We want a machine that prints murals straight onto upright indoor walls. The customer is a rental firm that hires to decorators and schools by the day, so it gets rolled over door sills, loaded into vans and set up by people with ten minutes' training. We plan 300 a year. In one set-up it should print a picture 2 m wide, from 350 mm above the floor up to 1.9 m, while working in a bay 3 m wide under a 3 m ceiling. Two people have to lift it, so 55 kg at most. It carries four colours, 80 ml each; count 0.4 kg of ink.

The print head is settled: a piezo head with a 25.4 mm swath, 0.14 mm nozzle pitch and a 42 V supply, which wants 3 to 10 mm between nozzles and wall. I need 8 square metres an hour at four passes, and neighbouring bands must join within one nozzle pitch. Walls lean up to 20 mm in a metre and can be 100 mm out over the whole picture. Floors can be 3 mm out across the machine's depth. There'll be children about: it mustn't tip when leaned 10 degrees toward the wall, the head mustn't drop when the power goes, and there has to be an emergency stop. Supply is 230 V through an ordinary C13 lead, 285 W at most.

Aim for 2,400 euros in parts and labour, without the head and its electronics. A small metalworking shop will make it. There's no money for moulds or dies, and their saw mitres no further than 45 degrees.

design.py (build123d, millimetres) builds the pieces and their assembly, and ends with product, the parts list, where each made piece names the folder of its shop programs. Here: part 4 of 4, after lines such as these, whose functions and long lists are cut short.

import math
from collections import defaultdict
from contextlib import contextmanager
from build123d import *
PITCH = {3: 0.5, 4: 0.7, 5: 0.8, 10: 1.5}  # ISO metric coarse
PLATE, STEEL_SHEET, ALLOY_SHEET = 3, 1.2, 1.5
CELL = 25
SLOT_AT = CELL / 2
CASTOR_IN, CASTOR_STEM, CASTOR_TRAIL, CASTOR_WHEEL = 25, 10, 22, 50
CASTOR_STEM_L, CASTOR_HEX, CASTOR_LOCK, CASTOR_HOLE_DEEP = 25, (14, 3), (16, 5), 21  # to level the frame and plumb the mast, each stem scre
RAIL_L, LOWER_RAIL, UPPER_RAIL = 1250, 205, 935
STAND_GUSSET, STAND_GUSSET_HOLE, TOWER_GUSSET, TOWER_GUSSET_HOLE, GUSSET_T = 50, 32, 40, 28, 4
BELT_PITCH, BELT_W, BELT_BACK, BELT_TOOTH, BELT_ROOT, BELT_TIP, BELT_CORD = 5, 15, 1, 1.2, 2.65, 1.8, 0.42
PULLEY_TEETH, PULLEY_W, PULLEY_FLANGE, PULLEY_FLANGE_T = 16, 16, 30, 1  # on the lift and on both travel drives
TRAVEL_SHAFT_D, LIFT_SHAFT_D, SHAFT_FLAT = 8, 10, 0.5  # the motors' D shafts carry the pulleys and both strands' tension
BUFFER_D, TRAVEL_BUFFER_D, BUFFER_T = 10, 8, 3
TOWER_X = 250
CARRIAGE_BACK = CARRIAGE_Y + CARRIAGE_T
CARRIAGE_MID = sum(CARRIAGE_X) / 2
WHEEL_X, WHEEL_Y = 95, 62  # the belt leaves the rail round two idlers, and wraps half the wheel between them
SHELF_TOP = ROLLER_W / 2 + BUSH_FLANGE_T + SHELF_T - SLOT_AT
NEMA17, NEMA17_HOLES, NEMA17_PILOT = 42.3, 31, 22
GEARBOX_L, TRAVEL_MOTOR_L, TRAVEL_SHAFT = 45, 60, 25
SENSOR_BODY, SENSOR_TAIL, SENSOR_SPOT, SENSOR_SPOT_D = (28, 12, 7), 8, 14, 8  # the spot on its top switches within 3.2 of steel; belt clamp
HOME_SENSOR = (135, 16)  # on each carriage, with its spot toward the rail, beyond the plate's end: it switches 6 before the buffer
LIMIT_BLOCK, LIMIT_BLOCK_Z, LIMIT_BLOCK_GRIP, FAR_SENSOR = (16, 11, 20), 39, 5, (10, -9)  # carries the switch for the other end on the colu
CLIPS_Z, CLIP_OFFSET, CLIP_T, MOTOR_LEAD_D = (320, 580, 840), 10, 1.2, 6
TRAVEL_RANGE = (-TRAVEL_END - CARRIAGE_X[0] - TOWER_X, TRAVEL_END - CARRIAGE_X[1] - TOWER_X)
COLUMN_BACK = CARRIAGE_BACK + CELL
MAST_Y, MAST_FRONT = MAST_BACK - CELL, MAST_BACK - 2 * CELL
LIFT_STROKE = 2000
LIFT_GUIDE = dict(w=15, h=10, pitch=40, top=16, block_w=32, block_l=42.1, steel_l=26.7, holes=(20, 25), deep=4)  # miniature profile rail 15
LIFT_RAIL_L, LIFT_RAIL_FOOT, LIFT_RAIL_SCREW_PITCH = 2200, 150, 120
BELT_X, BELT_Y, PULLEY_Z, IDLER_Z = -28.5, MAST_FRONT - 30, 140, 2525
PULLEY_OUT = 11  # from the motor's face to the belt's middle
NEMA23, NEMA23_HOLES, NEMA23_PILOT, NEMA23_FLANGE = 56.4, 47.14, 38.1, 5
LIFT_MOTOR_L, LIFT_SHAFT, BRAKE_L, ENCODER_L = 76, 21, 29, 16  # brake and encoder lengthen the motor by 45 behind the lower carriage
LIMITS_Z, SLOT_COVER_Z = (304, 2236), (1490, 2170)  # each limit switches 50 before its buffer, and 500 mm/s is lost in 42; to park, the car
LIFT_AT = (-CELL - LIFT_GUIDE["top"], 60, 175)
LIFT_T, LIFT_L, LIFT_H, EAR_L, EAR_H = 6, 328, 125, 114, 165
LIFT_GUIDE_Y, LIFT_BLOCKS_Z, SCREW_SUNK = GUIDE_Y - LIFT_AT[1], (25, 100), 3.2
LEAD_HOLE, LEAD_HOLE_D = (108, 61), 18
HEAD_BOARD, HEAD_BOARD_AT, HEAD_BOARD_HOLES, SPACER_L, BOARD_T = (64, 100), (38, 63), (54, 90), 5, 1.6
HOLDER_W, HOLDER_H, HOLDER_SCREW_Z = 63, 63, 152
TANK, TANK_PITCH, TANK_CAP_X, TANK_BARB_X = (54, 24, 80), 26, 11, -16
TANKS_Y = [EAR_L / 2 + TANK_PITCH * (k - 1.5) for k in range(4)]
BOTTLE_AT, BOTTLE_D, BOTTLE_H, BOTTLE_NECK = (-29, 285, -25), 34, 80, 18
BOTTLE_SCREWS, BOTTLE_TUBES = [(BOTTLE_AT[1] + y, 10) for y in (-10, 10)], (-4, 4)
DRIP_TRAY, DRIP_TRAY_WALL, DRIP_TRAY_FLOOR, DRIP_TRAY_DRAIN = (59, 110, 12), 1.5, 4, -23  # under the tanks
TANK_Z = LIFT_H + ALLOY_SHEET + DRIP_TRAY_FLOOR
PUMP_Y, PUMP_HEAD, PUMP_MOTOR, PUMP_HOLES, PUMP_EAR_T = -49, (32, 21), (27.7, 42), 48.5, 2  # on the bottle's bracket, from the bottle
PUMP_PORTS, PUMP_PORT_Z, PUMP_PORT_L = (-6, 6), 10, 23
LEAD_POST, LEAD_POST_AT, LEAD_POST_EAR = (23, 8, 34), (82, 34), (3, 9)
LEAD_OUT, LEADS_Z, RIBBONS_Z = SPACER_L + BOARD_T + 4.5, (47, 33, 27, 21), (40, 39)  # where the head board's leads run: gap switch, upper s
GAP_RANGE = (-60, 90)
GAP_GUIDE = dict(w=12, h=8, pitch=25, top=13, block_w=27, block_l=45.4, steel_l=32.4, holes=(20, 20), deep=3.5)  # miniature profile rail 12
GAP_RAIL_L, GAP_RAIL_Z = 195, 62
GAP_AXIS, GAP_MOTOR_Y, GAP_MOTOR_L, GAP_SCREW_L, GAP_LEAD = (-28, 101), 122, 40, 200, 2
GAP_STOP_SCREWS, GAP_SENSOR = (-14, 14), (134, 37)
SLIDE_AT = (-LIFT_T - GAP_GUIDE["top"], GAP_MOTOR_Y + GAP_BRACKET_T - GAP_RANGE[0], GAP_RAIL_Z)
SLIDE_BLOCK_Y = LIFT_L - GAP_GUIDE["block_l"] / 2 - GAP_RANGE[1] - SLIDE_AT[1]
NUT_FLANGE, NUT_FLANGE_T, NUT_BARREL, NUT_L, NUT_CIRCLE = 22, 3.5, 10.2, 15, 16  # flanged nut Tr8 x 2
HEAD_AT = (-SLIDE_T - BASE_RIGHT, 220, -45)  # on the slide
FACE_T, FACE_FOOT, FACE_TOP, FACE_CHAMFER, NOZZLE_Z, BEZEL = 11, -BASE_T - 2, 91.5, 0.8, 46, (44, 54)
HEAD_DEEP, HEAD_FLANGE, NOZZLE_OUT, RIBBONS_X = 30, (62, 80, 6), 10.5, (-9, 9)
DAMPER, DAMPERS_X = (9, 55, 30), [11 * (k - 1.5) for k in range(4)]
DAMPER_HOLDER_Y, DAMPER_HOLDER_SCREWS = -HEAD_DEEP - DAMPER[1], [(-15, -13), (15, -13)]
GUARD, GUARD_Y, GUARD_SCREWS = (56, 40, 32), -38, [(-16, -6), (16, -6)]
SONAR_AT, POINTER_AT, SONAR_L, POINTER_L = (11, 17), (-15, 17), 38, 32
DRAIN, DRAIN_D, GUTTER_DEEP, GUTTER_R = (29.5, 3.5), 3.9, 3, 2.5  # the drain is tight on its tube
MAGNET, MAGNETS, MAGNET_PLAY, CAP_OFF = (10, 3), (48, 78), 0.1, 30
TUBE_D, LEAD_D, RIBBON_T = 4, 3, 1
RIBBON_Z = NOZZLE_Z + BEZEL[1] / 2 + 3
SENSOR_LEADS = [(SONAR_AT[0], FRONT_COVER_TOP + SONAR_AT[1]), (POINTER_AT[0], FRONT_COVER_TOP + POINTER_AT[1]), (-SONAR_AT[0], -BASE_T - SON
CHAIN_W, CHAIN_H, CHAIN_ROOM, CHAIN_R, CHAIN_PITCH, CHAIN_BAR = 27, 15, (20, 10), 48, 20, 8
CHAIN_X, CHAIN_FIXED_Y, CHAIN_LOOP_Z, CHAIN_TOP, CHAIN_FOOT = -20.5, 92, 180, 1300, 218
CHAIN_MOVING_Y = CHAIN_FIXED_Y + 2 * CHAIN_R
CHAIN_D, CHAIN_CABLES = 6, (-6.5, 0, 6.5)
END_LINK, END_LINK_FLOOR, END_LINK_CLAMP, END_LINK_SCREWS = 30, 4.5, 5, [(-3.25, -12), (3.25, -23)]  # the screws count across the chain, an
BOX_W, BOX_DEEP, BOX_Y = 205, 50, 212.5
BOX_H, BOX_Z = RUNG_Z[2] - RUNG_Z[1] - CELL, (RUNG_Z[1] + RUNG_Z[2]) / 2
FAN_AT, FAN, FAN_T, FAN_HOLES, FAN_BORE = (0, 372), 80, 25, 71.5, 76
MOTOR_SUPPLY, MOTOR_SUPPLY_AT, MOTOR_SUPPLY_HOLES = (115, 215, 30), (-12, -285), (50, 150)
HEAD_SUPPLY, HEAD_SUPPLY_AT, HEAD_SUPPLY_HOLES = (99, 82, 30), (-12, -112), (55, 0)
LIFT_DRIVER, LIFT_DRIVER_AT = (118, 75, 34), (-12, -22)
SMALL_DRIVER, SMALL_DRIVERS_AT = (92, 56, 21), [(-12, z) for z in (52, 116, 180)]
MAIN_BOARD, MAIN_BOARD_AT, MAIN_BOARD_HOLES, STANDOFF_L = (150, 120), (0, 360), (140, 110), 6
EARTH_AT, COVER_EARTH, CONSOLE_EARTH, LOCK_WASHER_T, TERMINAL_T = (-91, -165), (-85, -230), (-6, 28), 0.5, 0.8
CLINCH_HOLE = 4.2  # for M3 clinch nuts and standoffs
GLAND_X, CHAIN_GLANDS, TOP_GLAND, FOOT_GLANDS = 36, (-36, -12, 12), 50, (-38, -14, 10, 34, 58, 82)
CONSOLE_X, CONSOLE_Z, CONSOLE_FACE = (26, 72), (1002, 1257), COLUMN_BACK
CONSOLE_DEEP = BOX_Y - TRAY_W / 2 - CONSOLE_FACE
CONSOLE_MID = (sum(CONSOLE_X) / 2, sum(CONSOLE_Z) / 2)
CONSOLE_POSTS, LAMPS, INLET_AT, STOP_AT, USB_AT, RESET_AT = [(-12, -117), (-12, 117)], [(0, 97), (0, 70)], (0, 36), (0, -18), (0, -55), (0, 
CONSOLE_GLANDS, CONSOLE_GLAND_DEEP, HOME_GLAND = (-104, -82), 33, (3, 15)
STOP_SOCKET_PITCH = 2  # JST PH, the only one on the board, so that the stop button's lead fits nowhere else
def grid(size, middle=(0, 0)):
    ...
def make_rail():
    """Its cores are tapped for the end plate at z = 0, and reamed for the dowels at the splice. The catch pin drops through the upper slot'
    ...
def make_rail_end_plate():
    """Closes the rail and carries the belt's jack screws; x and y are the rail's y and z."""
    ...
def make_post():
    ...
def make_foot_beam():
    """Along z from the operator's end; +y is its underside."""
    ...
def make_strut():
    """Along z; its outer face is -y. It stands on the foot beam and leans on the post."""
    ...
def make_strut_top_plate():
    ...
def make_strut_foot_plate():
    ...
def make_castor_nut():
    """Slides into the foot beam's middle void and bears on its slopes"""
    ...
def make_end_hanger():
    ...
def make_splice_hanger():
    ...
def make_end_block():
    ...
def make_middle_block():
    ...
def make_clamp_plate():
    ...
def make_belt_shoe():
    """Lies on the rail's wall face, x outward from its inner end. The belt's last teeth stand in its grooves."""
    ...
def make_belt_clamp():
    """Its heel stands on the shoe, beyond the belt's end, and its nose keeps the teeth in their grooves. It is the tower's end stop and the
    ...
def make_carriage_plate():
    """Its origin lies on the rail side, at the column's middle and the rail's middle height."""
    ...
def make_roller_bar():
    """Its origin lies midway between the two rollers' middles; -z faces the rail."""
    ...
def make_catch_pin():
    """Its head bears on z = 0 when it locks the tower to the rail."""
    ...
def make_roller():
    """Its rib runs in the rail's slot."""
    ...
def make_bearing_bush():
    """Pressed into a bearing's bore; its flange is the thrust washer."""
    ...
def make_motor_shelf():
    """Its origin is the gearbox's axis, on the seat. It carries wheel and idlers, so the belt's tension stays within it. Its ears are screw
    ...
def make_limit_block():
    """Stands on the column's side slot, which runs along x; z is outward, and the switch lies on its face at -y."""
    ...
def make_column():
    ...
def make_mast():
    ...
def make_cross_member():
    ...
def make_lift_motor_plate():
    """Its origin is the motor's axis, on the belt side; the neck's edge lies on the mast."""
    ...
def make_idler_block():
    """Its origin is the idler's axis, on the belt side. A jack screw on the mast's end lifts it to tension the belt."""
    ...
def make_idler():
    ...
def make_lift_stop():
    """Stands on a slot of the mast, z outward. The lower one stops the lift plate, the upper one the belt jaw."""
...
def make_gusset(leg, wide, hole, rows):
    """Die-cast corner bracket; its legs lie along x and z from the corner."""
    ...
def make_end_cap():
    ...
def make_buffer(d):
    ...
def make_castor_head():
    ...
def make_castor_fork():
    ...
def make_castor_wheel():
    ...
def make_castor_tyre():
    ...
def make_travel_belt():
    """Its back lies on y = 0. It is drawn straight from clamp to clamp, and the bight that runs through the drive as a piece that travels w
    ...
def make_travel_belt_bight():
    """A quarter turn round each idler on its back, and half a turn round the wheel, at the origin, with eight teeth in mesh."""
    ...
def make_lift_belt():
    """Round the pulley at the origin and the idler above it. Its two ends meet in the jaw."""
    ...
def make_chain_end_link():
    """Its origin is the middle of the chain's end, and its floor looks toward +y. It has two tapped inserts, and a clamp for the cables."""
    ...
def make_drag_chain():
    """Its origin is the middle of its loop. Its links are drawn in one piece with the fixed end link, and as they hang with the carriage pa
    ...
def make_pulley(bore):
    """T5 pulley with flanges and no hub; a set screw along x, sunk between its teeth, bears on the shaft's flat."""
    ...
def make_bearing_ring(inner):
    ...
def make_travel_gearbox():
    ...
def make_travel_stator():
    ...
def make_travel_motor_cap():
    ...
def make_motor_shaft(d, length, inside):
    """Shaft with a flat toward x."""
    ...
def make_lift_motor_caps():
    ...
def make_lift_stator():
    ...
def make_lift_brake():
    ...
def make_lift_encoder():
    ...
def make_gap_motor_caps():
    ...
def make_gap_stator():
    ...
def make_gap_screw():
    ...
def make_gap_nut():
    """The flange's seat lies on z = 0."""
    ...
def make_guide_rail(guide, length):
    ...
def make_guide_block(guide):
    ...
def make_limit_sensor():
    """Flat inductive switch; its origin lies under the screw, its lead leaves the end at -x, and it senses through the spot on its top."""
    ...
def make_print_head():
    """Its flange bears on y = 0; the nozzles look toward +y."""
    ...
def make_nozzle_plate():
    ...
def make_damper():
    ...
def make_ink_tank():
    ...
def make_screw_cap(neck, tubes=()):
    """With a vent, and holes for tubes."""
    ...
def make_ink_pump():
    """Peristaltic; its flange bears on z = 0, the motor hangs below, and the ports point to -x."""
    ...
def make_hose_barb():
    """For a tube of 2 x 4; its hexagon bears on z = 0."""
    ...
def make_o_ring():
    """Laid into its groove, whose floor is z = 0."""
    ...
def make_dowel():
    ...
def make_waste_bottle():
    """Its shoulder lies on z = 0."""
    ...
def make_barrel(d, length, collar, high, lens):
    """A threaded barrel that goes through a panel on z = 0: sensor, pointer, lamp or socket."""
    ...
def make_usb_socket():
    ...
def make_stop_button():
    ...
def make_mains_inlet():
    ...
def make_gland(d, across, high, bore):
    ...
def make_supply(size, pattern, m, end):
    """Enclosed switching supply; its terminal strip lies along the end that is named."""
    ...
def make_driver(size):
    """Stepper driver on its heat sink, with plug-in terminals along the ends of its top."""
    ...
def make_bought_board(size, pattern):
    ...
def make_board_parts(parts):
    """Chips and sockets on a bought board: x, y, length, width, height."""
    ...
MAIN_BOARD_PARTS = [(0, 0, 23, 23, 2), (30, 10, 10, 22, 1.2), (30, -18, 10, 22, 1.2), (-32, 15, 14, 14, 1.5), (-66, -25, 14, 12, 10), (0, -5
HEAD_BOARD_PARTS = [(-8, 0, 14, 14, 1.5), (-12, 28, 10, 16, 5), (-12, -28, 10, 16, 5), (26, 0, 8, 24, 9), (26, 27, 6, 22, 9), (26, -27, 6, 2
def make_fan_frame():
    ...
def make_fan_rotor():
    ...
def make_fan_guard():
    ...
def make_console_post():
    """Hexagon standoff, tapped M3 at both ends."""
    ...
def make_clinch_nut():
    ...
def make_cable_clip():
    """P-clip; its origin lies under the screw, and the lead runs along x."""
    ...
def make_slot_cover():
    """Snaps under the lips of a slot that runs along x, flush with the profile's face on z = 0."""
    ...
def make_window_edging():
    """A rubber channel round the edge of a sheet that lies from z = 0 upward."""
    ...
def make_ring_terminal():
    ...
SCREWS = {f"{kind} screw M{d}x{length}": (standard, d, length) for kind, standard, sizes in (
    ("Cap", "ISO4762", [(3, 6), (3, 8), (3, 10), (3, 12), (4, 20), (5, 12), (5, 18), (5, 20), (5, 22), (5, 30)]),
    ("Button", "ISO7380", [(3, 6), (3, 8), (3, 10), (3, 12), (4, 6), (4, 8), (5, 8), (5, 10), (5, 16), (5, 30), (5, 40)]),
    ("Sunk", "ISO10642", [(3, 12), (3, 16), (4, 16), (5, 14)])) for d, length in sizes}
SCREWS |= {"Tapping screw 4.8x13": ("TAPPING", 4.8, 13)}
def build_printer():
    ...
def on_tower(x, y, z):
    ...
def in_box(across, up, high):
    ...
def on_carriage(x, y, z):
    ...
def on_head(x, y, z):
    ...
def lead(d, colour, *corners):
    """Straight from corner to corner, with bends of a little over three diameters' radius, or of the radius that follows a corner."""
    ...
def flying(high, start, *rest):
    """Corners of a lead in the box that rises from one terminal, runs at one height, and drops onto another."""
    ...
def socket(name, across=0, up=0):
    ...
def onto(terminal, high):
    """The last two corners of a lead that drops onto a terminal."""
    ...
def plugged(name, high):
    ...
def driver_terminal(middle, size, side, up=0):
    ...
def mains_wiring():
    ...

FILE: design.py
def box_wiring():
    main = STANDOFF_L + BOARD_T + 9
    gap, lower, upper = ((middle, SMALL_DRIVER) for middle in SMALL_DRIVERS_AT)
    wires = []
    for name, driver, high in (("lift", (LIFT_DRIVER_AT, LIFT_DRIVER), 46.5), ("gap", gap, 42), ("lower", lower, 38), ("upper", upper, 34)):
        wires.append(lead(3, "grey", *flying(high, socket(name + " step"), driver_terminal(*driver, -1))))
        wires.append(lead(3.5, "red", *flying(high, socket(name + " power"), driver_terminal(*driver, 1, 10))))
    wires.append(lead(1.2, "grey", *flying(28, socket("main bus"), (0, 308, main))))
    wires.append(lead(3.5, "red", *flying(29, socket("main power"), (66, 335, main))))
    wires.append(lead(2.5, "black", in_box(socket("fan")[0], FAN_AT[1] - FAN / 2, 40), *plugged("fan", 40)))
    face, (middle, centre) = CONSOLE_FACE - BOX_Y, (CONSOLE_MID[0], CONSOLE_MID[1] - BOX_Z)
    for (x, z), name, high in zip(LAMPS, ("power lamp", "ready lamp"), (32, 35)):
        wires.append(lead(2, "black", in_box(face + 18, centre + z, middle + x), in_box(face + 26, centre + z, middle + x), in_box(-106, centre + z - 9, high), in_box(-95, centre + z - 9, high), in_box(-95, 300, high), *plugged(name, high)))
    stop, reset = centre + STOP_AT[1], centre + RESET_AT[1]
    for k, (side, tab) in enumerate(((-1, -4.5), (-1, 4.5), (1, 4.5), (1, -4.5))):
        up, high, pin = stop + 4 * side, 42 + tab / 3, STOP_SOCKET_PITCH * (k - 1.5)
        wires.append(lead(1.2, "yellow", in_box(face + 34, up, middle + tab), in_box(face + 38, up, middle + tab), in_box(-105, up, high), in_box(-90 + pin, up, high), *onto(socket("stop", 0, pin), high)))
    wires.append(lead(2, "yellow", in_box(face + 20, reset - 2, middle), in_box(face + 26, reset - 2, middle), in_box(-107, reset - 2, 44), in_box(-92, reset - 2, 44), *plugged("reset", 44)))
    usb = centre + USB_AT[1]
    wires.append(lead(3.5, "black", in_box(face + 22, usb, middle), in_box(face + 29, usb, middle), in_box(-105, usb, 39), in_box(-78, usb, 39), in_box(-66, 335, 39), in_box(-66, 335, main + 1)))
    (data, motor, power), top, over = CHAIN_GLANDS, BOX_H / 2 - 8, BOX_H / 2 - 18  # the chain cables' sheaths end in their glands, and their cores go round the fan
    wires.append(lead(3, "blue", in_box(data, top, GLAND_X), in_box(data, over, GLAND_X), in_box(-54, 412, GLAND_X), in_box(-54, 412, main)))
    wires.append(lead(3, "black", in_box(motor, top, GLAND_X), in_box(motor, over, GLAND_X), in_box(-48, over, 46.5), in_box(-48, 320, 46.5), *onto(driver_terminal(*gap, 1, -10), 46.5)))
    for name, colour, high in (("head", "red", GLAND_X - 1.5), ("carriage", "yellow", GLAND_X + 1.5)):
        wires.append(lead(3, colour, in_box(power, top, high), in_box(power, over, high), in_box(44, over, high), in_box(44, 315, high), *plugged(name, high)))
    return wires


def tower_wiring():
    _, lower, upper = (driver_terminal(middle, SMALL_DRIVER, 1, -10) for middle in SMALL_DRIVERS_AT)
    plug, side, gland = SHELF_TOP + GEARBOX_L + TRAVEL_MOTOR_L - 4.5, NEMA17 / 2 + 5, CONSOLE_FACE + CONSOLE_GLAND_DEEP
    first, second = (CONSOLE_MID[1] + z for z in CONSOLE_GLANDS)

    clipped = (-SLOT_AT - CLIP_OFFSET, COLUMN_BACK + CLIP_T + MOTOR_LEAD_D / 2)

    def from_driver(end, z):
        return in_box(*end), in_box(*end[:2], 42), in_box(-72, z - BOX_Z, 34), on_tower(34, gland, z)

    wires = [
        lead(6, "black", *from_driver(upper, first), on_tower(160, gland, first), on_tower(172, gland, 915), on_tower(226, 72, 915), on_tower(226, WHEEL_Y, 990), on_tower(178, WHEEL_Y, UPPER_RAIL + plug), on_tower(WHEEL_X + side, WHEEL_Y, UPPER_RAIL + plug)),
        lead(6, "black", *from_driver(lower, second), on_tower(150, gland, second), on_tower(212, 104, 990), on_tower(212, 104, 920), on_tower(140, 102, 885), on_tower(*clipped, 885), on_tower(*clipped, 240),
             on_tower(WHEEL_X, 112, 240), on_tower(WHEEL_X, 112, LOWER_RAIL + plug), on_tower(WHEEL_X, WHEEL_Y + side, LOWER_RAIL + plug)),
    ]
    x, y, z = CONSOLE_MID[0] + HOME_GLAND[0], CONSOLE_FACE + HOME_GLAND[1], UPPER_RAIL + HOME_SENSOR[1]
    tail, back = HOME_SENSOR[0] - 5.5, CARRIAGE_BACK + SENSOR_BODY[2]
    wires.append(lead(3.5, "black", on_tower(tail, back, z), on_tower(tail, gland, z), on_tower(75, gland, z), on_tower(x, y, z), on_tower(x, y, 1020), on_tower(42, 94, 1035), on_tower(40, 128, 1035), *plugged("upper home", 40)))
    far, home, brake, motor, limit, encoder = FOOT_GLANDS
    rear, foot = BELT_X + PULLEY_OUT + LIFT_MOTOR_L, -BOX_H / 2

    def down_the_box(name, high, lane, gland):
        return *plugged(name, high)[::-1], in_box(lane, socket(name)[1] - 30, high), in_box(lane, foot + 90, high), in_box(gland, foot + 25, GLAND_X)

    wires += [
        lead(6, "black", in_box(38, -32, 31), in_box(60, -32, 31), in_box(60, foot + 90, GLAND_X), in_box(motor, foot + 25, GLAND_X), on_tower(GLAND_X, BOX_Y + motor, 225), on_tower(rear - 7, BELT_Y, 190), on_tower(rear - 7, BELT_Y, PULLEY_Z + NEMA23 / 2)),
        lead(3.5, "black", *down_the_box("brake", 45, 54, brake), on_tower(GLAND_X, BOX_Y + brake, 182), on_tower(rear + 20, BELT_Y, 182), on_tower(rear + 20, BELT_Y, PULLEY_Z + 28)),
        lead(4.5, "black", *down_the_box("encoder", 30, 88, encoder), on_tower(GLAND_X, BOX_Y + encoder, 300), on_tower(44, 280, 250), on_tower(44, 280, PULLEY_Z), on_tower(rear + BRAKE_L + 8, 280, PULLEY_Z), on_tower(rear + BRAKE_L + 8, BELT_Y + 22, PULLEY_Z)),
    ]
    z = LOWER_RAIL + HOME_SENSOR[1]
    wires.append(lead(3.5, "black", *down_the_box("lower home", 46.5, -60, home), on_tower(GLAND_X, BOX_Y + home, z), on_tower(tail, 110, z), on_tower(tail, back, z)))
    x, y, z = -CELL - FAR_SENSOR[0], back - SENSOR_BODY[2] / 2, LOWER_RAIL + LIMIT_BLOCK_Z + FAR_SENSOR[1] + SENSOR_TAIL
    wires.append(lead(3.5, "black", *down_the_box("far limit", 46.5, -65, far), on_tower(GLAND_X, BOX_Y + far, 275), on_tower(GLAND_X, 76, 275), on_tower(x, 76, 275), on_tower(x, y, 275), on_tower(x, y, z)))
    y, low, high = MAST_FRONT - SENSOR_BODY[2] / 2, LIMITS_Z[0] + SENSOR_TAIL, LIMITS_Z[1] - SENSOR_TAIL
    wires.append(lead(3.5, "black", *down_the_box("low limit", 34, 81, limit), on_tower(GLAND_X, BOX_Y + limit, low + 25), on_tower(-SLOT_AT, y, low + 25), on_tower(-SLOT_AT, y, low)))
    wires.append(lead(3.5, "black", *plugged("high limit", GLAND_X)[::-1], in_box(TOP_GLAND, 310, GLAND_X), on_tower(GLAND_X, BOX_Y + TOP_GLAND, 1395), on_tower(-SLOT_AT, y - 1, 1425), on_tower(-SLOT_AT, y - 1, 1445),
                      on_tower(-SLOT_AT, MAST_FRONT + 4, 1470), on_tower(-SLOT_AT, MAST_FRONT + 4, high - 35), on_tower(-SLOT_AT, y, high - 12), on_tower(-SLOT_AT, y, high)))  # in the mast's slot
    loop = CHAIN_LOOP_Z - CHAIN_R
    for across, lane in zip(CHAIN_GLANDS, CHAIN_CABLES[::-1]):  # high-flex chain cables: head data, gap motor, and 42 V with 24 V
        x = CHAIN_X + lane
        wires.append(lead(CHAIN_D, "black", in_box(across, BOX_H / 2 - 8, GLAND_X), on_tower(GLAND_X, BOX_Y + across, CHAIN_TOP + 35), on_tower(x, CHAIN_FIXED_Y, CHAIN_TOP + 35),
                          (*on_tower(x, CHAIN_FIXED_Y, loop), CHAIN_R), (*on_tower(x, CHAIN_MOVING_Y, loop), CHAIN_R), on_carriage(*Vector(x, CHAIN_MOVING_Y, CHAIN_FOOT + 2) - Vector(LIFT_AT))))
    return wires


def carriage_wiring():
    start, moving, (hole_y, hole_z) = CHAIN_FOOT - LIFT_AT[2] + 2, CHAIN_MOVING_Y - LIFT_AT[1], LEAD_HOLE
    board, edge, bend = -LIFT_T - LEAD_OUT, HEAD_BOARD_AT[0] + 29, LEAD_POST_AT[0] + 14
    power, motor, data = (CHAIN_X - LIFT_AT[0] + x for x in CHAIN_CABLES)
    pump_x, pump_y, pump_z = Vector(BOTTLE_AT) + Vector(0, PUMP_Y, ALLOY_SHEET)

    def core(lane, aside, rise, out):
        """From the chain's end through the plate."""
        return on_carriage(lane, moving, start), *(on_carriage(x, y, hole_z + rise) for x, y in ((lane, moving), (11, hole_y + aside), (out, hole_y + aside)))

    plug = (GAP_MOTOR_Y - GAP_MOTOR_L + 4.5, GAP_AXIS[1])
    wires = [lead(3, colour, *core(lane, -4, rise, board), on_carriage(board, edge + 1, hole_z + 2 * rise + 2)) for colour, lane, rise in (("red", power - 1, -4), ("yellow", power + 1, 0), ("blue", data, 4))]
    wires += [
        lead(3, "black", *core(motor, 2, 4, -62), on_carriage(-66, *plug), on_carriage(GAP_AXIS[0] - NEMA17 / 2 - 5, *plug)),
        *(lead(1.5, colour, *core(power, 2 + side, -3, -24), on_carriage(-24, hole_y + 2 + side, pump_z - 35 + side), on_carriage(pump_x, pump_y - PUMP_MOTOR[0] / 2, pump_z - 35 + side)) for colour, side in (("red", 0.8), ("black", -0.8))),
        lead(LEAD_D, "black", on_carriage(-LIFT_T - 3.5, GAP_SENSOR[0] - SENSOR_TAIL, GAP_SENSOR[1]), on_carriage(-LIFT_T - 3.5, 114, GAP_SENSOR[1]), on_carriage(board, bend, LEADS_Z[0]), on_carriage(board, edge, LEADS_Z[0])),
    ]

    def to_head(z, out, crest):
        """An arch from the lead post to the lead comb that has the length for the head's whole travel."""
        return on_carriage(board, edge, z), on_carriage(board, bend, z), on_carriage(out, bend, z), on_carriage(out, 125, z), on_carriage(out, 135, crest), on_carriage(out, 170, crest)

    for x, z, out in zip(RIBBONS_X, RIBBONS_Z, (-72, -69)):
        wires.append(lead(RIBBON_T, "white", *to_head(z, out, 150), on_head(x, -190, RIBBON_Z), on_head(x, -HEAD_DEEP, RIBBON_Z)))  # flat ribbons, drawn by their thickness
    for z, out, crest, (x, high), length in zip(LEADS_Z[1:], (-84, -94, -89), (175, 175, 85), SENSOR_LEADS, (SONAR_L, POINTER_L, SONAR_L)):
        wires.append(lead(LEAD_D, "black", *to_head(z, out, crest), on_head(x, -200, high), on_head(x, GUARD_Y + GUARD[1] / 2 - length, high)))
    holder, top = -LIFT_T - HOLDER_W / 2, TANK_Z + TANK[2] + 8
    for y, x, colour in zip(TANKS_Y, DAMPERS_X, ("#23232b", "#2f6f8f", "#8f3f62", "#b0a24a")):
        barb = holder + TANK_BARB_X
        wires.append(lead(TUBE_D, colour, on_carriage(barb, y, top), on_carriage(barb, y, top + 31), on_carriage(barb + x - 10, 140, top + 31), on_head(x, -235, NOZZLE_Z), on_head(x, DAMPER_HOLDER_Y - 8, NOZZLE_Z)))
    port, level, (inlet, outlet) = pump_x - PUMP_PORT_L, pump_z + PUMP_PORT_Z, (pump_y + y for y in PUMP_PORTS)
    (x, y, z), turn, drain = BOTTLE_AT, port - 16, holder + DRIP_TRAY_DRAIN
    into_bottle = [[on_carriage(x + hole, y, z + high) for high in (28, 10)] for hole in BOTTLE_TUBES]
    wires += [  # gutter to pump, pump to bottle, and drip tray to bottle
        lead(TUBE_D, "clear", on_head(DRAIN[0], 0, DRAIN[1]), on_head(DRAIN[0], -175, DRAIN[1]), on_head(12, -215, 0), on_carriage(-61, 150, 14), on_carriage(turn, 150, level), on_carriage(turn, inlet, level), on_carriage(port, inlet, level)),
        lead(TUBE_D, "clear", on_carriage(port, outlet, level), on_carriage(turn, outlet, level), on_carriage(turn, y, z + 28), *into_bottle[0]),
        lead(TUBE_D, "clear", on_carriage(drain, EAR_L / 2, LIFT_H - 10), on_carriage(drain, EAR_L / 2, 10), *into_bottle[1]),
    ]
    return wires


def wiring():
    return mains_wiring() + box_wiring() + tower_wiring() + carriage_wiring()


# ---------------------------------------------------------------- the product


def made(material, finish, *names):
    return {name: {"folder": name.lower().replace(" ", "_"), "material": material, "finish": finish} for name in names}


def bought(name, material, finish, grams, *threads, **more):
    return {"bought": name, "material": material, "finish": finish, "grams": grams, **({"threads": list(threads)} if threads else {}), **more}


def thread(d, start, end, male=False, pitch=None):
    return {"male": male, "d": d, "pitch": pitch or PITCH[d], "from": list(start), "to": list(end)}


def tapped(d, points, top, bottom):
    return [thread(d, (x, y, top), (x, y, bottom)) for x, y in points]


def barrel(d, pitch, length):
    return thread(d, (0, 0, 0), (0, 0, -length), True, pitch)


def nut(name, d, pitch, high, grams):
    return bought(name, "brass", "nickel", grams, thread(d, (0, 0, 0), (0, 0, high), pitch=pitch))


def end_link_tapped(side, y=0, end=0):
    return [thread(3, *[(side * x, y + side * (CHAIN_H / 2 - deep), end + z) for deep in (0, END_LINK_FLOOR)]) for x, z in END_LINK_SCREWS]


def pulley_tapped(bore):
    return thread(4, (bore / 2, 0, 0), (10.5, 0, 0))


def guide_block(name, guide, grams):
    return bought(name, "bearing steel", "ground steel", grams, *tapped(3, grid(guide["holes"]), guide["top"], guide["top"] - guide["deep"]))


CASTOR = "stem castor with brake pedal, 50 mm wheel, stem M10 x 25, 40 kg"
TRAVEL_BELT, PULLEY = "timing belt T5, 15 wide, steel cords, open, 2530 long", "timing pulley T5, 16 teeth with zero-backlash gaps, flanged, 15 mm belt"
TRAVEL_MOTOR = "NEMA 17 stepper motor 42 x 60, 0.65 N m, 2.1 A, with precision planetary gearbox 5:1, backlash 15 arcmin, D shaft 8 for 200 N radial"
LIFT_MOTOR = "NEMA 23 stepper motor 56 x 76, 1.9 N m, 2.8 A, D shaft 10 for 200 N radial, with 24 V power-off brake 1.5 N m and 2000-line encoder"
GAP_MOTOR = "NEMA 17 stepper motor 42 x 40, 0.42 N m, 1.7 A, with 200 mm lead screw Tr8 x 2 and flange nut"
LIFT_RAIL, GAP_RAIL = "profile rail and two carriages miniature 15, standard, 2200 long, 4.61 kN", "profile rail and carriage miniature 12, long, 195 long, 3.72 kN"
PRINT_HEAD, FAN_UNIT = "piezo print head, 8 rows of 180 nozzles, 25.4 mm swath, 42 V", "axial fan 80 x 80 x 25, 24 V 2.4 W, 64 m3/h"
MAIN_UNIT, HEAD_UNIT = "inkjet main board with FPGA, 1024 Mbit SDRAM, USB and 5 V lines, 24 V 8 W", "inkjet head board matched to the head, 42 V 30 W, with a 24 V input that feeds three sensor ports and a 5 V pointer port"
BLACK_ALLOY = "#1a1a20 anodised aluminium"
NEMA17_TAPPED = tapped(3, grid((NEMA17_HOLES, NEMA17_HOLES)), 0, -4.5)
DRAG_CHAIN = "drag chain, inside 10 x 20, radius 48, 1310 long, with end links"

PIECES = {
    **made("aluminium 6063-T6", "anodised aluminium", "Rail", "Post", "Foot beam", "Strut", "Column", "Mast", "Cross member"),
    **made("aluminium 6061-T6", "anodised aluminium", "End hanger", "Splice hanger", "End block", "Motor shelf", "Lift motor plate", "Idler block", "Lift stop", "Lift plate", "Belt jaw cap", "Gap motor bracket", "Slide plate", "Nut block", "Head base", "Head face", "Belt shoe", "Limit block", "Nozzle cap"),
    **made("aluminium 6061-T6", "#8d8789 anodised aluminium", "Middle block"),
    **made("aluminium 6061-T6", BLACK_ALLOY, "Carriage plate", "Roller bar"),
    **made("aluminium 5052-H32", "anodised aluminium", "Front cover", "Side cover", "Rear cover", "Sensor guard", "Damper holder", "Board cover", "Bottle bracket"),
    **made("aluminium 5052-H32", BLACK_ALLOY, "Tank holder", "Chain anchor"),
    **made("steel DC01", "#5a5048 zinc steel", "Strut top plate", "Strut foot plate"),
    **made("steel DC01", "zinc steel", "Gap stop", "Rail end plate"),
    **made("mild steel S235", "#5a5048 zinc steel", "Clamp plate", "Gap flag"),
    **made("steel DC01", "#1c1d26 paint", "Chain trough", "Box tray", "Box cover", "Console"),
    **made("free-cutting steel 11SMnPb30", "zinc steel", "Castor nut", "Belt clamp", "Belt jaw", "Catch pin"),
    **made("stainless steel 303", "stainless steel", "Bearing bush"),
    **made("stainless steel 430", "stainless steel", "Nozzle shield"),
    **made("acetal (POM)", "black plastic", "Roller", "Idler", "Drip tray"),
    **made("PA12", "black plastic", "Lead comb", "Lead post"),
    **made("foam", "black rubber", "Cap seal"),
    **made("FR4", "green", "Interface board"),
    **{name: {"bought": f"{standard} {'' if standard == 'TAPPING' else 'M'}{d}x{length}"} for name, (standard, d, length) in SCREWS.items()},
    **{f"Hammer nut M{d}": bought(f"hammer nut for profile 20, slot 6, M{d}, steel, with spring", "mild steel", "zinc steel", 1.1, thread(d, (0, 0, 1.3), (0, 0, -3.1))) for d in (3, 4, 5)},
    "Set screw M4x6": {"bought": "ISO4026 M4x6"},
    "Dowel": {"bought": "ISO2338 5x30"},
    "Nut M3": {"bought": "ISO4032 M3"},
    "Nut M4": {"bought": "ISO4032 M4"},
    "Thin nut M10": {"bought": "ISO4035 M10"},
    "Thin nut M12": {"bought": "ISO4035 M12x1.5"},
    "Panel nut M16": nut("panel nut M16 x 1", 16, 1, 3, 2.8),
    "Panel nut M8": nut("panel nut M8 x 0.75", 8, 0.75, 2, 0.6),
    "Sensor nut": nut("panel nut M18 x 1", 18, 1, 4, 8),
    "Stand gusset": bought("die-cast corner bracket 50 x 50 x 50 for slot 6", "aluminium A380", "#5f6068 paint", 68),
    "Tower gusset": bought("die-cast corner bracket 40 x 40 x 25 for slot 6", "aluminium A380", "aluminium", 30),
    "End cap": bought("end cap for profile 25 x 50", "PA6", "black plastic", 4.4),
    "Buffer": {"bought": "FOOT 10x3"},
    "Travel buffer": {"bought": "FOOT 8x3"},
    "Castor head": bought(CASTOR, "zinc steel", "zinc steel", 49, thread(CASTOR_STEM, (0, 0, 0), (0, 0, CASTOR_STEM_L), True)),
    "Castor fork": bought(CASTOR, "zinc steel", "zinc steel", 88),
    "Castor wheel": bought(CASTOR, "PP", "#9a97a0 plastic", 12),
    "Castor tyre": bought(CASTOR, "TPU", "#4a3238 rubber", 17),
    "Travel belt": bought(TRAVEL_BELT, "TPU", "black rubber", 83, flexible=True),
    "Travel belt bight": bought(TRAVEL_BELT, "TPU", "black rubber", 3, flexible=True),
    "Travel wheel": bought(f"{PULLEY}, bore {TRAVEL_SHAFT_D}, black", "aluminium 6061", BLACK_ALLOY, 19, pulley_tapped(TRAVEL_SHAFT_D)),
    "Travel gearbox": bought(TRAVEL_MOTOR, "steel", "black paint", 300, *NEMA17_TAPPED),
    "Travel stator": bought(TRAVEL_MOTOR, "laminated steel", "black paint", 440),
    "Travel motor cap": bought(TRAVEL_MOTOR, "die-cast aluminium", "aluminium", 35),
    "Travel shaft": bought(TRAVEL_MOTOR, "steel", "ground steel", 13),
    "Bearing inner ring": {"bought": "BEARING 688"},
    "Bearing outer ring": {"bought": "BEARING 688"},
    "Limit sensor": bought("flat inductive proximity switch 24 V, NPN, 4 mm", "PBT", "black plastic", 5),
    "Lift rail": bought(LIFT_RAIL, "bearing steel", "ground steel", 2330),
    "Lift block": guide_block(LIFT_RAIL, LIFT_GUIDE, 59),
    "Lift belt": bought("timing belt T5, 15 wide, steel cords, open, 4865 long", "TPU", "black rubber", 163, flexible=True),
    "Lift pulley": bought(f"{PULLEY}, bore {LIFT_SHAFT_D}", "aluminium 6061", "aluminium", 18, pulley_tapped(LIFT_SHAFT_D)),
    "Lift motor caps": bought(LIFT_MOTOR, "die-cast aluminium", "aluminium", 106),
    "Lift stator": bought(LIFT_MOTOR, "laminated steel", "black paint", 920),
    "Lift brake": bought(LIFT_MOTOR, "steel", "black paint", 350),
    "Lift encoder": bought(LIFT_MOTOR, "PC", "black plastic", 30),
    "Lift shaft": bought(LIFT_MOTOR, "steel", "ground steel", 15),
    "Gap rail": bought(GAP_RAIL, "bearing steel", "ground steel", 127),
    "Gap block": guide_block(GAP_RAIL, GAP_GUIDE, 54),
    "Gap motor caps": bought(GAP_MOTOR, "die-cast aluminium", "aluminium", 54, *NEMA17_TAPPED),
    "Gap stator": bought(GAP_MOTOR, "laminated steel", "black paint", 220),
    "Gap screw": bought(GAP_MOTOR, "stainless steel 304", "rolled steel", 68, thread(8, (0, 0, 3), (0, 0, GAP_SCREW_L), True, GAP_LEAD)),

    "Gap nut": bought(GAP_MOTOR, "brass", "brass", 11, thread(8, (0, 0, -NUT_FLANGE_T), (0, 0, NUT_L - NUT_FLANGE_T), pitch=GAP_LEAD)),
    "Print head": bought(PRINT_HEAD, "PPS", "black plastic", 110),
    "Nozzle plate": bought(PRINT_HEAD, "stainless steel", "brass", 5),
    "Damper": bought("ink damper with filter and self-sealing valve", "PP", "white plastic", 10),
    "Ink tank": bought("ink tank 80 ml with dip tube", "HDPE", "#6c7390 plastic", 17, thread(16, (TANK_CAP_X, 0, TANK[2] + 1), (TANK_CAP_X, 0, TANK[2] + 12), True, 2.5)),
    "Tank cap": bought("vented screw cap 16", "PP", "black plastic", 1.7, thread(16, (0, 0, 0), (0, 0, 11), pitch=2.5)),
    "Waste bottle": bought("bottle 60 ml", "HDPE", "black plastic", 9, thread(BOTTLE_NECK, (0, 0, 1.5), (0, 0, 12), True, 3)),
    "Bottle cap": bought("vented screw cap 18 with two tube holes", "PP", "black plastic", 2, thread(BOTTLE_NECK, (0, 0, 0), (0, 0, 11), pitch=3)),
    "Ink pump": bought("peristaltic ink pump, 24 V 5 W, 60 ml/min, ports for tube 2 x 4", "PP", "black plastic", 110),
    "Hose barb": bought("hose barb M5 for tube 2 x 4", "stainless steel 304", "stainless steel", 1.9, thread(5, (0, 0, 0), (0, 0, -ALLOY_SHEET - DRIP_TRAY_FLOOR), True)),
    "O-ring": bought("O-ring 65 x 1.5, FKM", "rubber FKM", "black rubber", 0.7),
    "Magnet": {"bought": "MAGNET 10x3"},
    "Ultrasonic sensor": bought("ultrasonic distance sensor M18, 20 to 150 mm, 24 V", "PBT", "black plastic", 25, barrel(18, 1, SONAR_L)),
    "Red pointer": bought("laser cross pointer 650 nm, 5 V 1 mW, M12", "brass", "nickel", 15, barrel(12, 1.5, POINTER_L)),
    "Board spacer": bought("spacer sleeve 6 x 3.2 x 5", "PA6", "white plastic", 0.12),
    "Head board": bought(HEAD_UNIT, "FR4", "green", 20),
    "Head board parts": bought(HEAD_UNIT, "plastic", "black plastic", 16),
    "Main board": bought(MAIN_UNIT, "FR4", "green", 58),
    "Main board parts": bought(MAIN_UNIT, "plastic", "black plastic", 30),
    "Motor supply": bought("switching power supply, 230 V to 24 V, 200 W, in a vented case", "aluminium", "aluminium", 660, *tapped(4, grid(MOTOR_SUPPLY_HOLES), 0, 5.5)),
    "Head supply": bought("switching power supply, 230 V to 42 V, 50 W, in a vented case", "aluminium", "aluminium", 230, *tapped(3, grid(HEAD_SUPPLY_HOLES), 0, 5.5)),
    "Lift driver": bought("stepper driver 20 to 50 V, 4.2 A peak", "aluminium", "black paint", 230),
    "Small driver": bought("stepper driver 10 to 30 V, 3.2 A peak", "aluminium", "black paint", 100),
    "Clinch standoff": {"bought": "STANDOFF M3x6"},
    "Clinch nut": {"bought": "CLINCH M3"},
    "Driver stud": {"bought": "STUD M3x8"},
    "Drag chain": bought(DRAG_CHAIN, "PA6", "black plastic", 260, *end_link_tapped(-1, -CHAIN_R, CHAIN_TOP - CHAIN_LOOP_Z)),
    "Chain end link": bought(DRAG_CHAIN, "PA6", "black plastic", 9, *end_link_tapped(1)),
    "Cable clip": bought("nylon P-clip for a 6 mm cable, hole M4", "PA6", "black plastic", 0.7),
    "Slot cover": bought("cover strip for slot 6, 680 long", "PP", "black plastic", 6),
    "Window edging": bought("edge protector channel for sheet of 1 to 1.5 mm, 440 long", "EPDM", "black rubber", 3),
    "Earth stud": {"bought": "STUD M4x12"},
    "Toothed washer": bought("toothed lock washer DIN 6798 A 4.3", "spring steel", "zinc steel", 0.14),
    "Ring terminal": bought("ring terminal M4, 1.5 mm2", "copper", "tin", 0.9),
    "Gland M12": {"bought": "GLAND M12", "finish": "black plastic"},
    "Console post": bought("hexagon standoff M3 x 47", "brass", "nickel", 9, thread(3, (0, 0, 0), (0, 0, 8)), thread(3, (0, 0, CONSOLE_DEEP - STEEL_SHEET), (0, 0, CONSOLE_DEEP - STEEL_SHEET - 8))),
    "Mains inlet": bought("IEC appliance inlet with switch and fuse, C14, 250 V 10 A, fuse T 3.15 A, snap-in, 1.2 mm", "PA6", "black plastic", 28),
    "Stop button": bought("emergency stop button 16 mm, 30 mm head, twist release, 2 NC", "PC", "#6e1420 plastic", 16, barrel(16, 1, 28)),
    "Reset button": bought("momentary push button 16 mm, 24 V 2 A, 1 NO", "PA6", "black plastic", 7, barrel(16, 1, 20)),
    "USB socket": bought("USB B panel socket M16", "PA6", "black plastic", 8, barrel(16, 1, 22)),
    "Green lamp": bought("panel indicator lamp 8 mm, LED, 24 V DC, green", "brass", "#1d8a5c plastic", 4, barrel(8, 0.75, 18)),
    "Fan frame": bought(FAN_UNIT, "PBT", "black plastic", 44),
    "Fan rotor": bought(FAN_UNIT, "PBT", "black plastic", 30),
    "Fan guard": bought("wire finger guard for an 80 mm fan", "steel", "chrome", 18),
}

if __name__ == "__main__":
    bench = build_printer()

    def copies(name, piece):
        return [place * piece for place in bench.places[name]]

    assembly = Compound(children=[
        *copies("Rail", make_rail()),  # Rail
        *copies("Rail end plate", make_rail_end_plate()),  # Rail end plate
        *copies("Post", make_post()),  # Post
        *copies("Foot beam", make_foot_beam()),  # Foot beam
        *copies("Strut", make_strut()),  # Strut
        *copies("Strut top plate", make_strut_top_plate()),  # Strut top plate
        *copies("Strut foot plate", make_strut_foot_plate()),  # Strut foot plate
        *copies("Castor nut", make_castor_nut()),  # Castor nut
        *copies("End hanger", make_end_hanger()),  # End hanger
        *copies("Splice hanger", make_splice_hanger()),  # Splice hanger
        *copies("End block", make_end_block()),  # End block
        *copies("Middle block", make_middle_block()),  # Middle block
        *copies("Clamp plate", make_clamp_plate()),  # Clamp plate
        *copies("Belt shoe", make_belt_shoe()),  # Belt shoe
        *copies("Belt clamp", make_belt_clamp()),  # Belt clamp
        *copies("Carriage plate", make_carriage_plate()),  # Carriage plate
        *copies("Roller bar", make_roller_bar()),  # Roller bar
        *copies("Catch pin", make_catch_pin()),  # Catch pin
        *copies("Roller", make_roller()),  # Roller
        *copies("Bearing bush", make_bearing_bush()),  # Bearing bush
        *copies("Motor shelf", make_motor_shelf()),  # Motor shelf
        *copies("Limit block", make_limit_block()),  # Limit block
        *copies("Column", make_column()),  # Column
        *copies("Mast", make_mast()),  # Mast
        *copies("Cross member", make_cross_member()),  # Cross member
        *copies("Lift motor plate", make_lift_motor_plate()),  # Lift motor plate
        *copies("Idler block", make_idler_block()),  # Idler block
        *copies("Idler", make_idler()),  # Idler
        *copies("Lift stop", make_lift_stop()),  # Lift stop
        *copies("Lift plate", make_lift_plate()),  # Lift plate
        *copies("Belt jaw", make_belt_jaw()),  # Belt jaw
        *copies("Belt jaw cap", make_belt_jaw_cap()),  # Belt jaw cap
        *copies("Gap motor bracket", make_gap_motor_bracket()),  # Gap motor bracket
        *copies("Gap stop", make_gap_stop()),  # Gap stop
        *copies("Gap flag", make_gap_flag()),  # Gap flag
        *copies("Slide plate", make_slide_plate()),  # Slide plate
        *copies("Nut block", make_nut_block()),  # Nut block
        *copies("Head base", make_head_base()),  # Head base
        *copies("Head face", make_head_face()),  # Head face
        *copies("Nozzle shield", make_nozzle_shield()),  # Nozzle shield
        *copies("Nozzle cap", make_nozzle_cap()),  # Nozzle cap
        *copies("Cap seal", make_cap_seal()),  # Cap seal
        *copies("Lead comb", make_lead_comb()),  # Lead comb
        *copies("Lead post", make_lead_post()),  # Lead post
        *copies("Front cover", make_front_cover()),  # Front cover
        *copies("Side cover", make_side_cover()),  # Side cover
        *copies("Rear cover", make_rear_cover()),  # Rear cover
        *copies("Sensor guard", make_sensor_guard()),  # Sensor guard
        *copies("Damper holder", make_damper_holder()),  # Damper holder
        *copies("Board cover", make_board_cover()),  # Board cover
        *copies("Tank holder", make_tank_holder()),  # Tank holder
        *copies("Drip tray", make_drip_tray()),  # Drip tray
        *copies("Bottle bracket", make_bottle_bracket()),  # Bottle bracket
        *copies("Chain anchor", make_chain_anchor()),  # Chain anchor
        *copies("Chain trough", make_chain_trough()),  # Chain trough
        *copies("Box tray", make_box_tray()),  # Box tray
        *copies("Box cover", make_box_cover()),  # Box cover
        *copies("Console", make_console()),  # Console
        *copies("Interface board", make_interface_board()),  # Interface board
        *copies("Hammer nut M3", make_hammer_nut(3)),  # Hammer nut M3
        *copies("Hammer nut M4", make_hammer_nut(4)),  # Hammer nut M4
        *copies("Hammer nut M5", make_hammer_nut(5)),  # Hammer nut M5
        *copies("Set screw M4x6", make_set_screw(4, 6)),  # Set screw M4x6
        *copies("Dowel", make_dowel()),  # Dowel
        *copies("Nut M3", make_nut(3, 5.5, 2.4)),  # Nut M3
        *copies("Nut M4", make_nut(4, 7, 3.2)),  # Nut M4
        *copies("Thin nut M10", make_nut(CASTOR_STEM, *CASTOR_LOCK)),  # Thin nut M10
        *copies("Thin nut M12", make_nut(12, 18, 6)),  # Thin nut M12
        *copies("Panel nut M16", make_nut(16, 19, 3)),  # Panel nut M16
        *copies("Panel nut M8", make_nut(8, 10, 2)),  # Panel nut M8
        *copies("Sensor nut", make_nut(18, 24, 4)),  # Sensor nut
        *copies("Stand gusset", make_gusset(STAND_GUSSET, 2 * CELL, STAND_GUSSET_HOLE, (-SLOT_AT, SLOT_AT))),  # Stand gusset
        *copies("Tower gusset", make_gusset(TOWER_GUSSET, CELL, TOWER_GUSSET_HOLE, (0,))),  # Tower gusset
        *copies("End cap", make_end_cap()),  # End cap
        *copies("Buffer", make_buffer(BUFFER_D)),  # Buffer
        *copies("Travel buffer", make_buffer(TRAVEL_BUFFER_D)),  # Travel buffer
        *copies("Castor head", make_castor_head()),  # Castor head
        *copies("Castor fork", make_castor_fork()),  # Castor fork
        *copies("Castor wheel", make_castor_wheel()),  # Castor wheel
        *copies("Castor tyre", make_castor_tyre()),  # Castor tyre
        *copies("Travel belt", make_travel_belt()),  # Travel belt
        *copies("Travel belt bight", make_travel_belt_bight()),  # Travel belt bight
        *copies("Travel wheel", make_pulley(TRAVEL_SHAFT_D)),  # Travel wheel
        *copies("Travel gearbox", make_travel_gearbox()),  # Travel gearbox
        *copies("Travel stator", make_travel_stator()),  # Travel stator
        *copies("Travel motor cap", make_travel_motor_cap()),  # Travel motor cap
        *copies("Travel shaft", make_motor_shaft(TRAVEL_SHAFT_D, TRAVEL_SHAFT, 6.8)),  # Travel shaft
        *copies("Bearing inner ring", make_bearing_ring(True)),  # Bearing inner ring
        *copies("Bearing outer ring", make_bearing_ring(False)),  # Bearing outer ring
        *copies("Limit sensor", make_limit_sensor()),  # Limit sensor
        *copies("Lift rail", make_guide_rail(LIFT_GUIDE, LIFT_RAIL_L)),  # Lift rail
        *copies("Lift block", make_guide_block(LIFT_GUIDE)),  # Lift block
        *copies("Lift belt", make_lift_belt()),  # Lift belt
        *copies("Lift pulley", make_pulley(LIFT_SHAFT_D)),  # Lift pulley
        *copies("Lift motor caps", make_lift_motor_caps()),  # Lift motor caps
        *copies("Lift stator", make_lift_stator()),  # Lift stator
        *copies("Lift brake", make_lift_brake()),  # Lift brake
        *copies("Lift encoder", make_lift_encoder()),  # Lift encoder
        *copies("Lift shaft", make_motor_shaft(LIFT_SHAFT_D, LIFT_SHAFT, 3.8)),  # Lift shaft
        *copies("Gap rail", make_guide_rail(GAP_GUIDE, GAP_RAIL_L)),  # Gap rail
        *copies("Gap block", make_guide_block(GAP_GUIDE)),  # Gap block
        *copies("Gap motor caps", make_gap_motor_caps()),  # Gap motor caps
        *copies("Gap stator", make_gap_stator()),  # Gap stator
        *copies("Gap screw", make_gap_screw()),  # Gap screw
        *copies("Gap nut", make_gap_nut()),  # Gap nut
        *copies("Print head", make_print_head()),  # Print head
        *copies("Nozzle plate", make_nozzle_plate()),  # Nozzle plate
        *copies("Damper", make_damper()),  # Damper
        *copies("Ink tank", make_ink_tank()),  # Ink tank
        *copies("Tank cap", make_screw_cap(16)),  # Tank cap
        *copies("Waste bottle", make_waste_bottle()),  # Waste bottle
        *copies("Bottle cap", make_screw_cap(BOTTLE_NECK, BOTTLE_TUBES)),  # Bottle cap
        *copies("Ink pump", make_ink_pump()),  # Ink pump
        *copies("Hose barb", make_hose_barb()),  # Hose barb
        *copies("O-ring", make_o_ring()),  # O-ring
        *copies("Magnet", make_sleeve(MAGNET[0], 0, MAGNET[1])),  # Magnet
        *copies("Ultrasonic sensor", make_barrel(18, SONAR_L, 24, 5, 14)),  # Ultrasonic sensor
        *copies("Red pointer", make_barrel(12, POINTER_L, 15, 5, 5)),  # Red pointer
        *copies("Board spacer", make_sleeve(6, 3.2, SPACER_L)),  # Board spacer
        *copies("Head board", make_bought_board(HEAD_BOARD, HEAD_BOARD_HOLES)),  # Head board
        *copies("Head board parts", make_board_parts(HEAD_BOARD_PARTS)),  # Head board parts
        *copies("Main board", make_bought_board(MAIN_BOARD, MAIN_BOARD_HOLES)),  # Main board
        *copies("Main board parts", make_board_parts(MAIN_BOARD_PARTS)),  # Main board parts
        *copies("Motor supply", make_supply(MOTOR_SUPPLY, MOTOR_SUPPLY_HOLES, 4, 1)),  # Motor supply
        *copies("Head supply", make_supply(HEAD_SUPPLY, HEAD_SUPPLY_HOLES, 3, -1)),  # Head supply
        *copies("Lift driver", make_driver(LIFT_DRIVER)),  # Lift driver
        *copies("Small driver", make_driver(SMALL_DRIVER)),  # Small driver
        *copies("Clinch standoff", make_sleeve(CLINCH_HOLE, 3, STANDOFF_L)),  # Clinch standoff
        *copies("Clinch nut", make_clinch_nut()),  # Clinch nut
        *copies("Driver stud", make_sleeve(3, 0, 8)),  # Driver stud
        *copies("Drag chain", make_drag_chain()),  # Drag chain
        *copies("Chain end link", make_chain_end_link()),  # Chain end link
        *copies("Cable clip", make_cable_clip()),  # Cable clip
        *copies("Slot cover", make_slot_cover()),  # Slot cover
        *copies("Window edging", make_window_edging()),  # Window edging
        *copies("Earth stud", make_sleeve(4, 0, 12)),  # Earth stud
        *copies("Toothed washer", make_sleeve(8, 4.3, LOCK_WASHER_T)),  # Toothed washer
        *copies("Ring terminal", make_ring_terminal()),  # Ring terminal
        *copies("Gland M12", make_gland(12, 15, 22, 7.5)),  # Gland M12
        *copies("Console post", make_console_post()),  # Console post
        *copies("Mains inlet", make_mains_inlet()),  # Mains inlet
        *copies("Stop button", make_stop_button()),  # Stop button
        *copies("Reset button", make_barrel(16, 20, 18, 3, 13)),  # Reset button
        *copies("USB socket", make_usb_socket()),  # USB socket
        *copies("Green lamp", make_barrel(8, 18, 10, 2.5, 5)),  # Green lamp
        *copies("Fan frame", make_fan_frame()),  # Fan frame
        *copies("Fan rotor", make_fan_rotor()),  # Fan rotor
        *copies("Fan guard", make_fan_guard()),  # Fan guard
        *copies("Cap screw M3x6", make_cap_screw(3, 6)),  # Cap screw M3x6
        *copies("Cap screw M3x8", make_cap_screw(3, 8)),  # Cap screw M3x8
        *copies("Cap screw M3x10", make_cap_screw(3, 10)),  # Cap screw M3x10
        *copies("Cap screw M3x12", make_cap_screw(3, 12)),  # Cap screw M3x12
        *copies("Cap screw M4x20", make_cap_screw(4, 20)),  # Cap screw M4x20
        *copies("Cap screw M5x12", make_cap_screw(5, 12)),  # Cap screw M5x12
        *copies("Cap screw M5x18", make_cap_screw(5, 18)),  # Cap screw M5x18
        *copies("Cap screw M5x20", make_cap_screw(5, 20)),  # Cap screw M5x20
        *copies("Cap screw M5x22", make_cap_screw(5, 22)),  # Cap screw M5x22
        *copies("Cap screw M5x30", make_cap_screw(5, 30)),  # Cap screw M5x30
        *copies("Button screw M3x6", make_button_screw(3, 6)),  # Button screw M3x6
        *copies("Button screw M3x8", make_button_screw(3, 8)),  # Button screw M3x8
        *copies("Button screw M3x10", make_button_screw(3, 10)),  # Button screw M3x10
        *copies("Button screw M3x12", make_button_screw(3, 12)),  # Button screw M3x12
        *copies("Button screw M4x6", make_button_screw(4, 6)),  # Button screw M4x6
        *copies("Button screw M4x8", make_button_screw(4, 8)),  # Button screw M4x8
        *copies("Button screw M5x8", make_button_screw(5, 8)),  # Button screw M5x8
        *copies("Button screw M5x10", make_button_screw(5, 10)),  # Button screw M5x10
        *copies("Button screw M5x16", make_button_screw(5, 16)),  # Button screw M5x16
        *copies("Button screw M5x30", make_button_screw(5, 30)),  # Button screw M5x30
        *copies("Button screw M5x40", make_button_screw(5, 40)),  # Button screw M5x40
        *copies("Sunk screw M3x12", make_sunk_screw(3, 12)),  # Sunk screw M3x12
        *copies("Sunk screw M3x16", make_sunk_screw(3, 16)),  # Sunk screw M3x16
        *copies("Sunk screw M4x16", make_sunk_screw(4, 16)),  # Sunk screw M4x16
        *copies("Sunk screw M5x14", make_sunk_screw(5, 14)),  # Sunk screw M5x14
        *copies("Tapping screw 4.8x13", make_tapping_screw(4.8, 13)),  # Tapping screw 4.8x13
    ])

    carriage_at = Vector(TOWER_X, 0, 0) + Vector(LIFT_AT)
    nozzles = carriage_at + Vector(SLIDE_AT) + Vector(HEAD_AT) + Vector(0, NOZZLE_OUT, NOZZLE_Z)
    product = {
        "name": "Vertical wall mural printer",
        "yearly": 300,
        "pieces": PIECES,
        "bodies": dict(bench.bodies),
        "joins": bench.joins,
        "joints": [
            {"name": "travel", "type": "slide", "on": "frame", "moves": "tower", "at": [TOWER_X + CARRIAGE_MID, SLOT_AT, UPPER_RAIL], "axis": [1, 0, 0], "range": list(TRAVEL_RANGE)},
            {"name": "lift", "type": "slide", "on": "tower", "moves": "carriage", "at": list(carriage_at + Vector(0, LIFT_GUIDE_Y, LIFT_H / 2)), "axis": [0, 0, 1], "range": [0, LIFT_STROKE]},
            {"name": "gap", "type": "slide", "on": "carriage", "moves": "head", "at": list(carriage_at + Vector(SLIDE_AT) + Vector(0, SLIDE_BLOCK_Y, 0)), "axis": [0, 1, 0], "range": list(GAP_RANGE)},
            *bench.joints,
        ],
        "stops": [
            {"joint": "travel", "at": TRAVEL_RANGE[0], "between": ["Carriage plate-1", "Travel buffer-1"]},
            {"joint": "travel", "at": TRAVEL_RANGE[1], "between": ["Carriage plate-1", "Travel buffer-2"]},
            {"joint": "lift", "at": 0, "between": ["Lift plate-1", "Buffer-1"]},
            {"joint": "lift", "at": LIFT_STROKE, "between": ["Belt jaw-1", "Buffer-2"]},
            {"joint": "gap", "at": GAP_RANGE[0], "between": ["Slide plate-1", "Gap motor bracket-1"]},
            {"joint": "gap", "at": GAP_RANGE[1], "between": ["Gap block-1", "Gap stop-1"]},
        ],
        "couples": [
            *bench.couples,
            # The lift belt's ends are clamped in the jaw and move with it; the belt is drawn standing still on the tower
            {"follows": "lift pulley", "drive": "lift", "ratio": 360 / (PULLEY_TEETH * BELT_PITCH), "between": ["Lift pulley-1", "Belt jaw-1"], "belt": "Lift belt-1"},
            {"follows": "idler", "drive": "lift pulley", "between": ["Idler-5", "Lift pulley-1"], "belt": "Lift belt-1"},
            {"follows": "gap screw", "drive": "gap", "ratio": -360 / GAP_LEAD, "between": ["Gap screw-1", "Gap nut-1"], "unit": True},
        ],
        # Peak is at the holding torque, rated at half of it.
        # Travel: at 0.8 A, 2 x 0.24 N m x 5 x 0.9 on a radius of 12.7 mm; friction and 0.3 m/s2 ask 30 N. Both motors run in step, and the upper one stands for the pair
        #   Each belt stands at 80 N: it stays taut at the peak, sags 3 mm at most away from the tower, where the flanges take it up, and puts 160 N on the gearbox's shaft.
        #   Lost motion is 0.04 in the teeth and 0.055 in the gearbox, against a nozzle pitch of 0.14. Each motor homes on its own switch, which squares the tower.
        # Lift: 1.9 N m on 12.7 mm; weight, friction and 3 m/s2 ask 58 N. The brake holds 118 N against a weight of 36 N.
        #   The belt is set to 80 N a strand with the carriage on its buffer: it stays taut at the rated pull, and puts 160 N on the shaft, 11 from the motor's face.
        # Gap: at 0.5 A, 0.124 N m on a lead of 2 mm at 31 %. Its driver is set no higher, so that it stalls within what the motor's bearings allow. The screw locks itself.
        "drives": [
            {"joint": "travel", "by": ["Travel gearbox-2", "Travel shaft-2"], "rated": 83, "peak": 167, "speed": 100},
            {"joint": "lift", "by": ["Lift motor caps-1", "Lift shaft-1"], "rated": 74, "peak": 148, "speed": 500, "brake": True},
            {"joint": "gap", "by": ["Gap motor caps-1", "Gap screw-1"], "rated": 60, "peak": 120, "speed": 20},
        ],
        "tools": [{"on": "Nozzle plate-1", "at": list(nozzles), "payload_kg": 0.4}],
        # Rails:  230 V, 1.3 A    inlet with switch and fuse -> both supplies; earth -> studs on console, tray and cover -> both supplies
        #         24 V, 8.8 A     motor supply -> interface board -> 10 A fuse for the motors, and 1 A fuses for: main board; fan, power lamp, tower switches and 5 V rail; carriage; stop circuit
        #         24 V switched   two stop relays in series -> soft start -> four drivers
        #         24 V carriage   drag chain -> head board's sensor input, and ink pump
        #         42 V, 1.2 A     head supply -> first stop relay -> drag chain -> head board
        #         5 V, 0.5 A      converter on the interface board -> step buffer, gates, encoder, input pull-ups
        # Lift motor, 2.8 A       lift driver (3 A rms), 4 x 0.75 mm2 through a foot gland
        # Lift brake, 0.3 A       fed through the stop button's own contact, not from the drivers' bus; MOSFET with a 33 V clamp; 2 x 0.34 mm2 through a foot gland; it closes without current
        # Lift encoder            interface board -> main board, where it times the drops; 4 cores through a foot gland
        # Travel motors, 0.8 A    a small driver each, 4 x 0.75 mm2 through the console's side glands, plugged into the motors' keyed sockets
        # Gap motor, 0.5 A        third small driver, 4 x 0.34 mm2 in the drag chain
        # Ink pump, 0.2 A         MOSFET on the interface board, 2 x 0.34 mm2 in the drag chain. With the cap on it primes and purges the head; with the cap off it empties the gutter
        # Two lift limits, two travel homes, far travel limit      five inputs of the interface board, 3 cores each; each home's lead has a latching 3-pole plug 60 from the switch
        # Gap home, two ultrasonic sensors (24 V), pointer (5 V), print head (two ribbons)      head board, whose data run in the drag chain
        # Stop button             one contact for each relay's coil: it cuts drives, head and pump, and the brake closes at once. The relays stay off until the reset button is pressed
        # Fan, lamps              interface board, 2 cores each; USB socket -> main board
        "cables": wiring(),
        "order": bench.order,
        "show": [
            {"move": {"travel": -500, "gap": 60}, "seconds": 1.5},
            {"move": {"lift": 1940}, "seconds": 1.6},
            {"move": {"travel": -487, "gap": 55}, "seconds": 0.3},
            {"move": {"lift": 60}, "seconds": 1.6},
            {"move": {"travel": -474, "gap": 62}, "seconds": 0.3},
            {"move": {"lift": 1940}, "seconds": 1.6},
            {"move": {"travel": 0, "lift": 0, "gap": 0}, "seconds": 1.6},
        ],
        # With the head at the top and fully out, it tips toward the wall at 13 degrees.
        "spec": {"size": [2 * RAIL_L, None, 2550], "grams": 49000, "volts": 230, "watts": 285},
    }
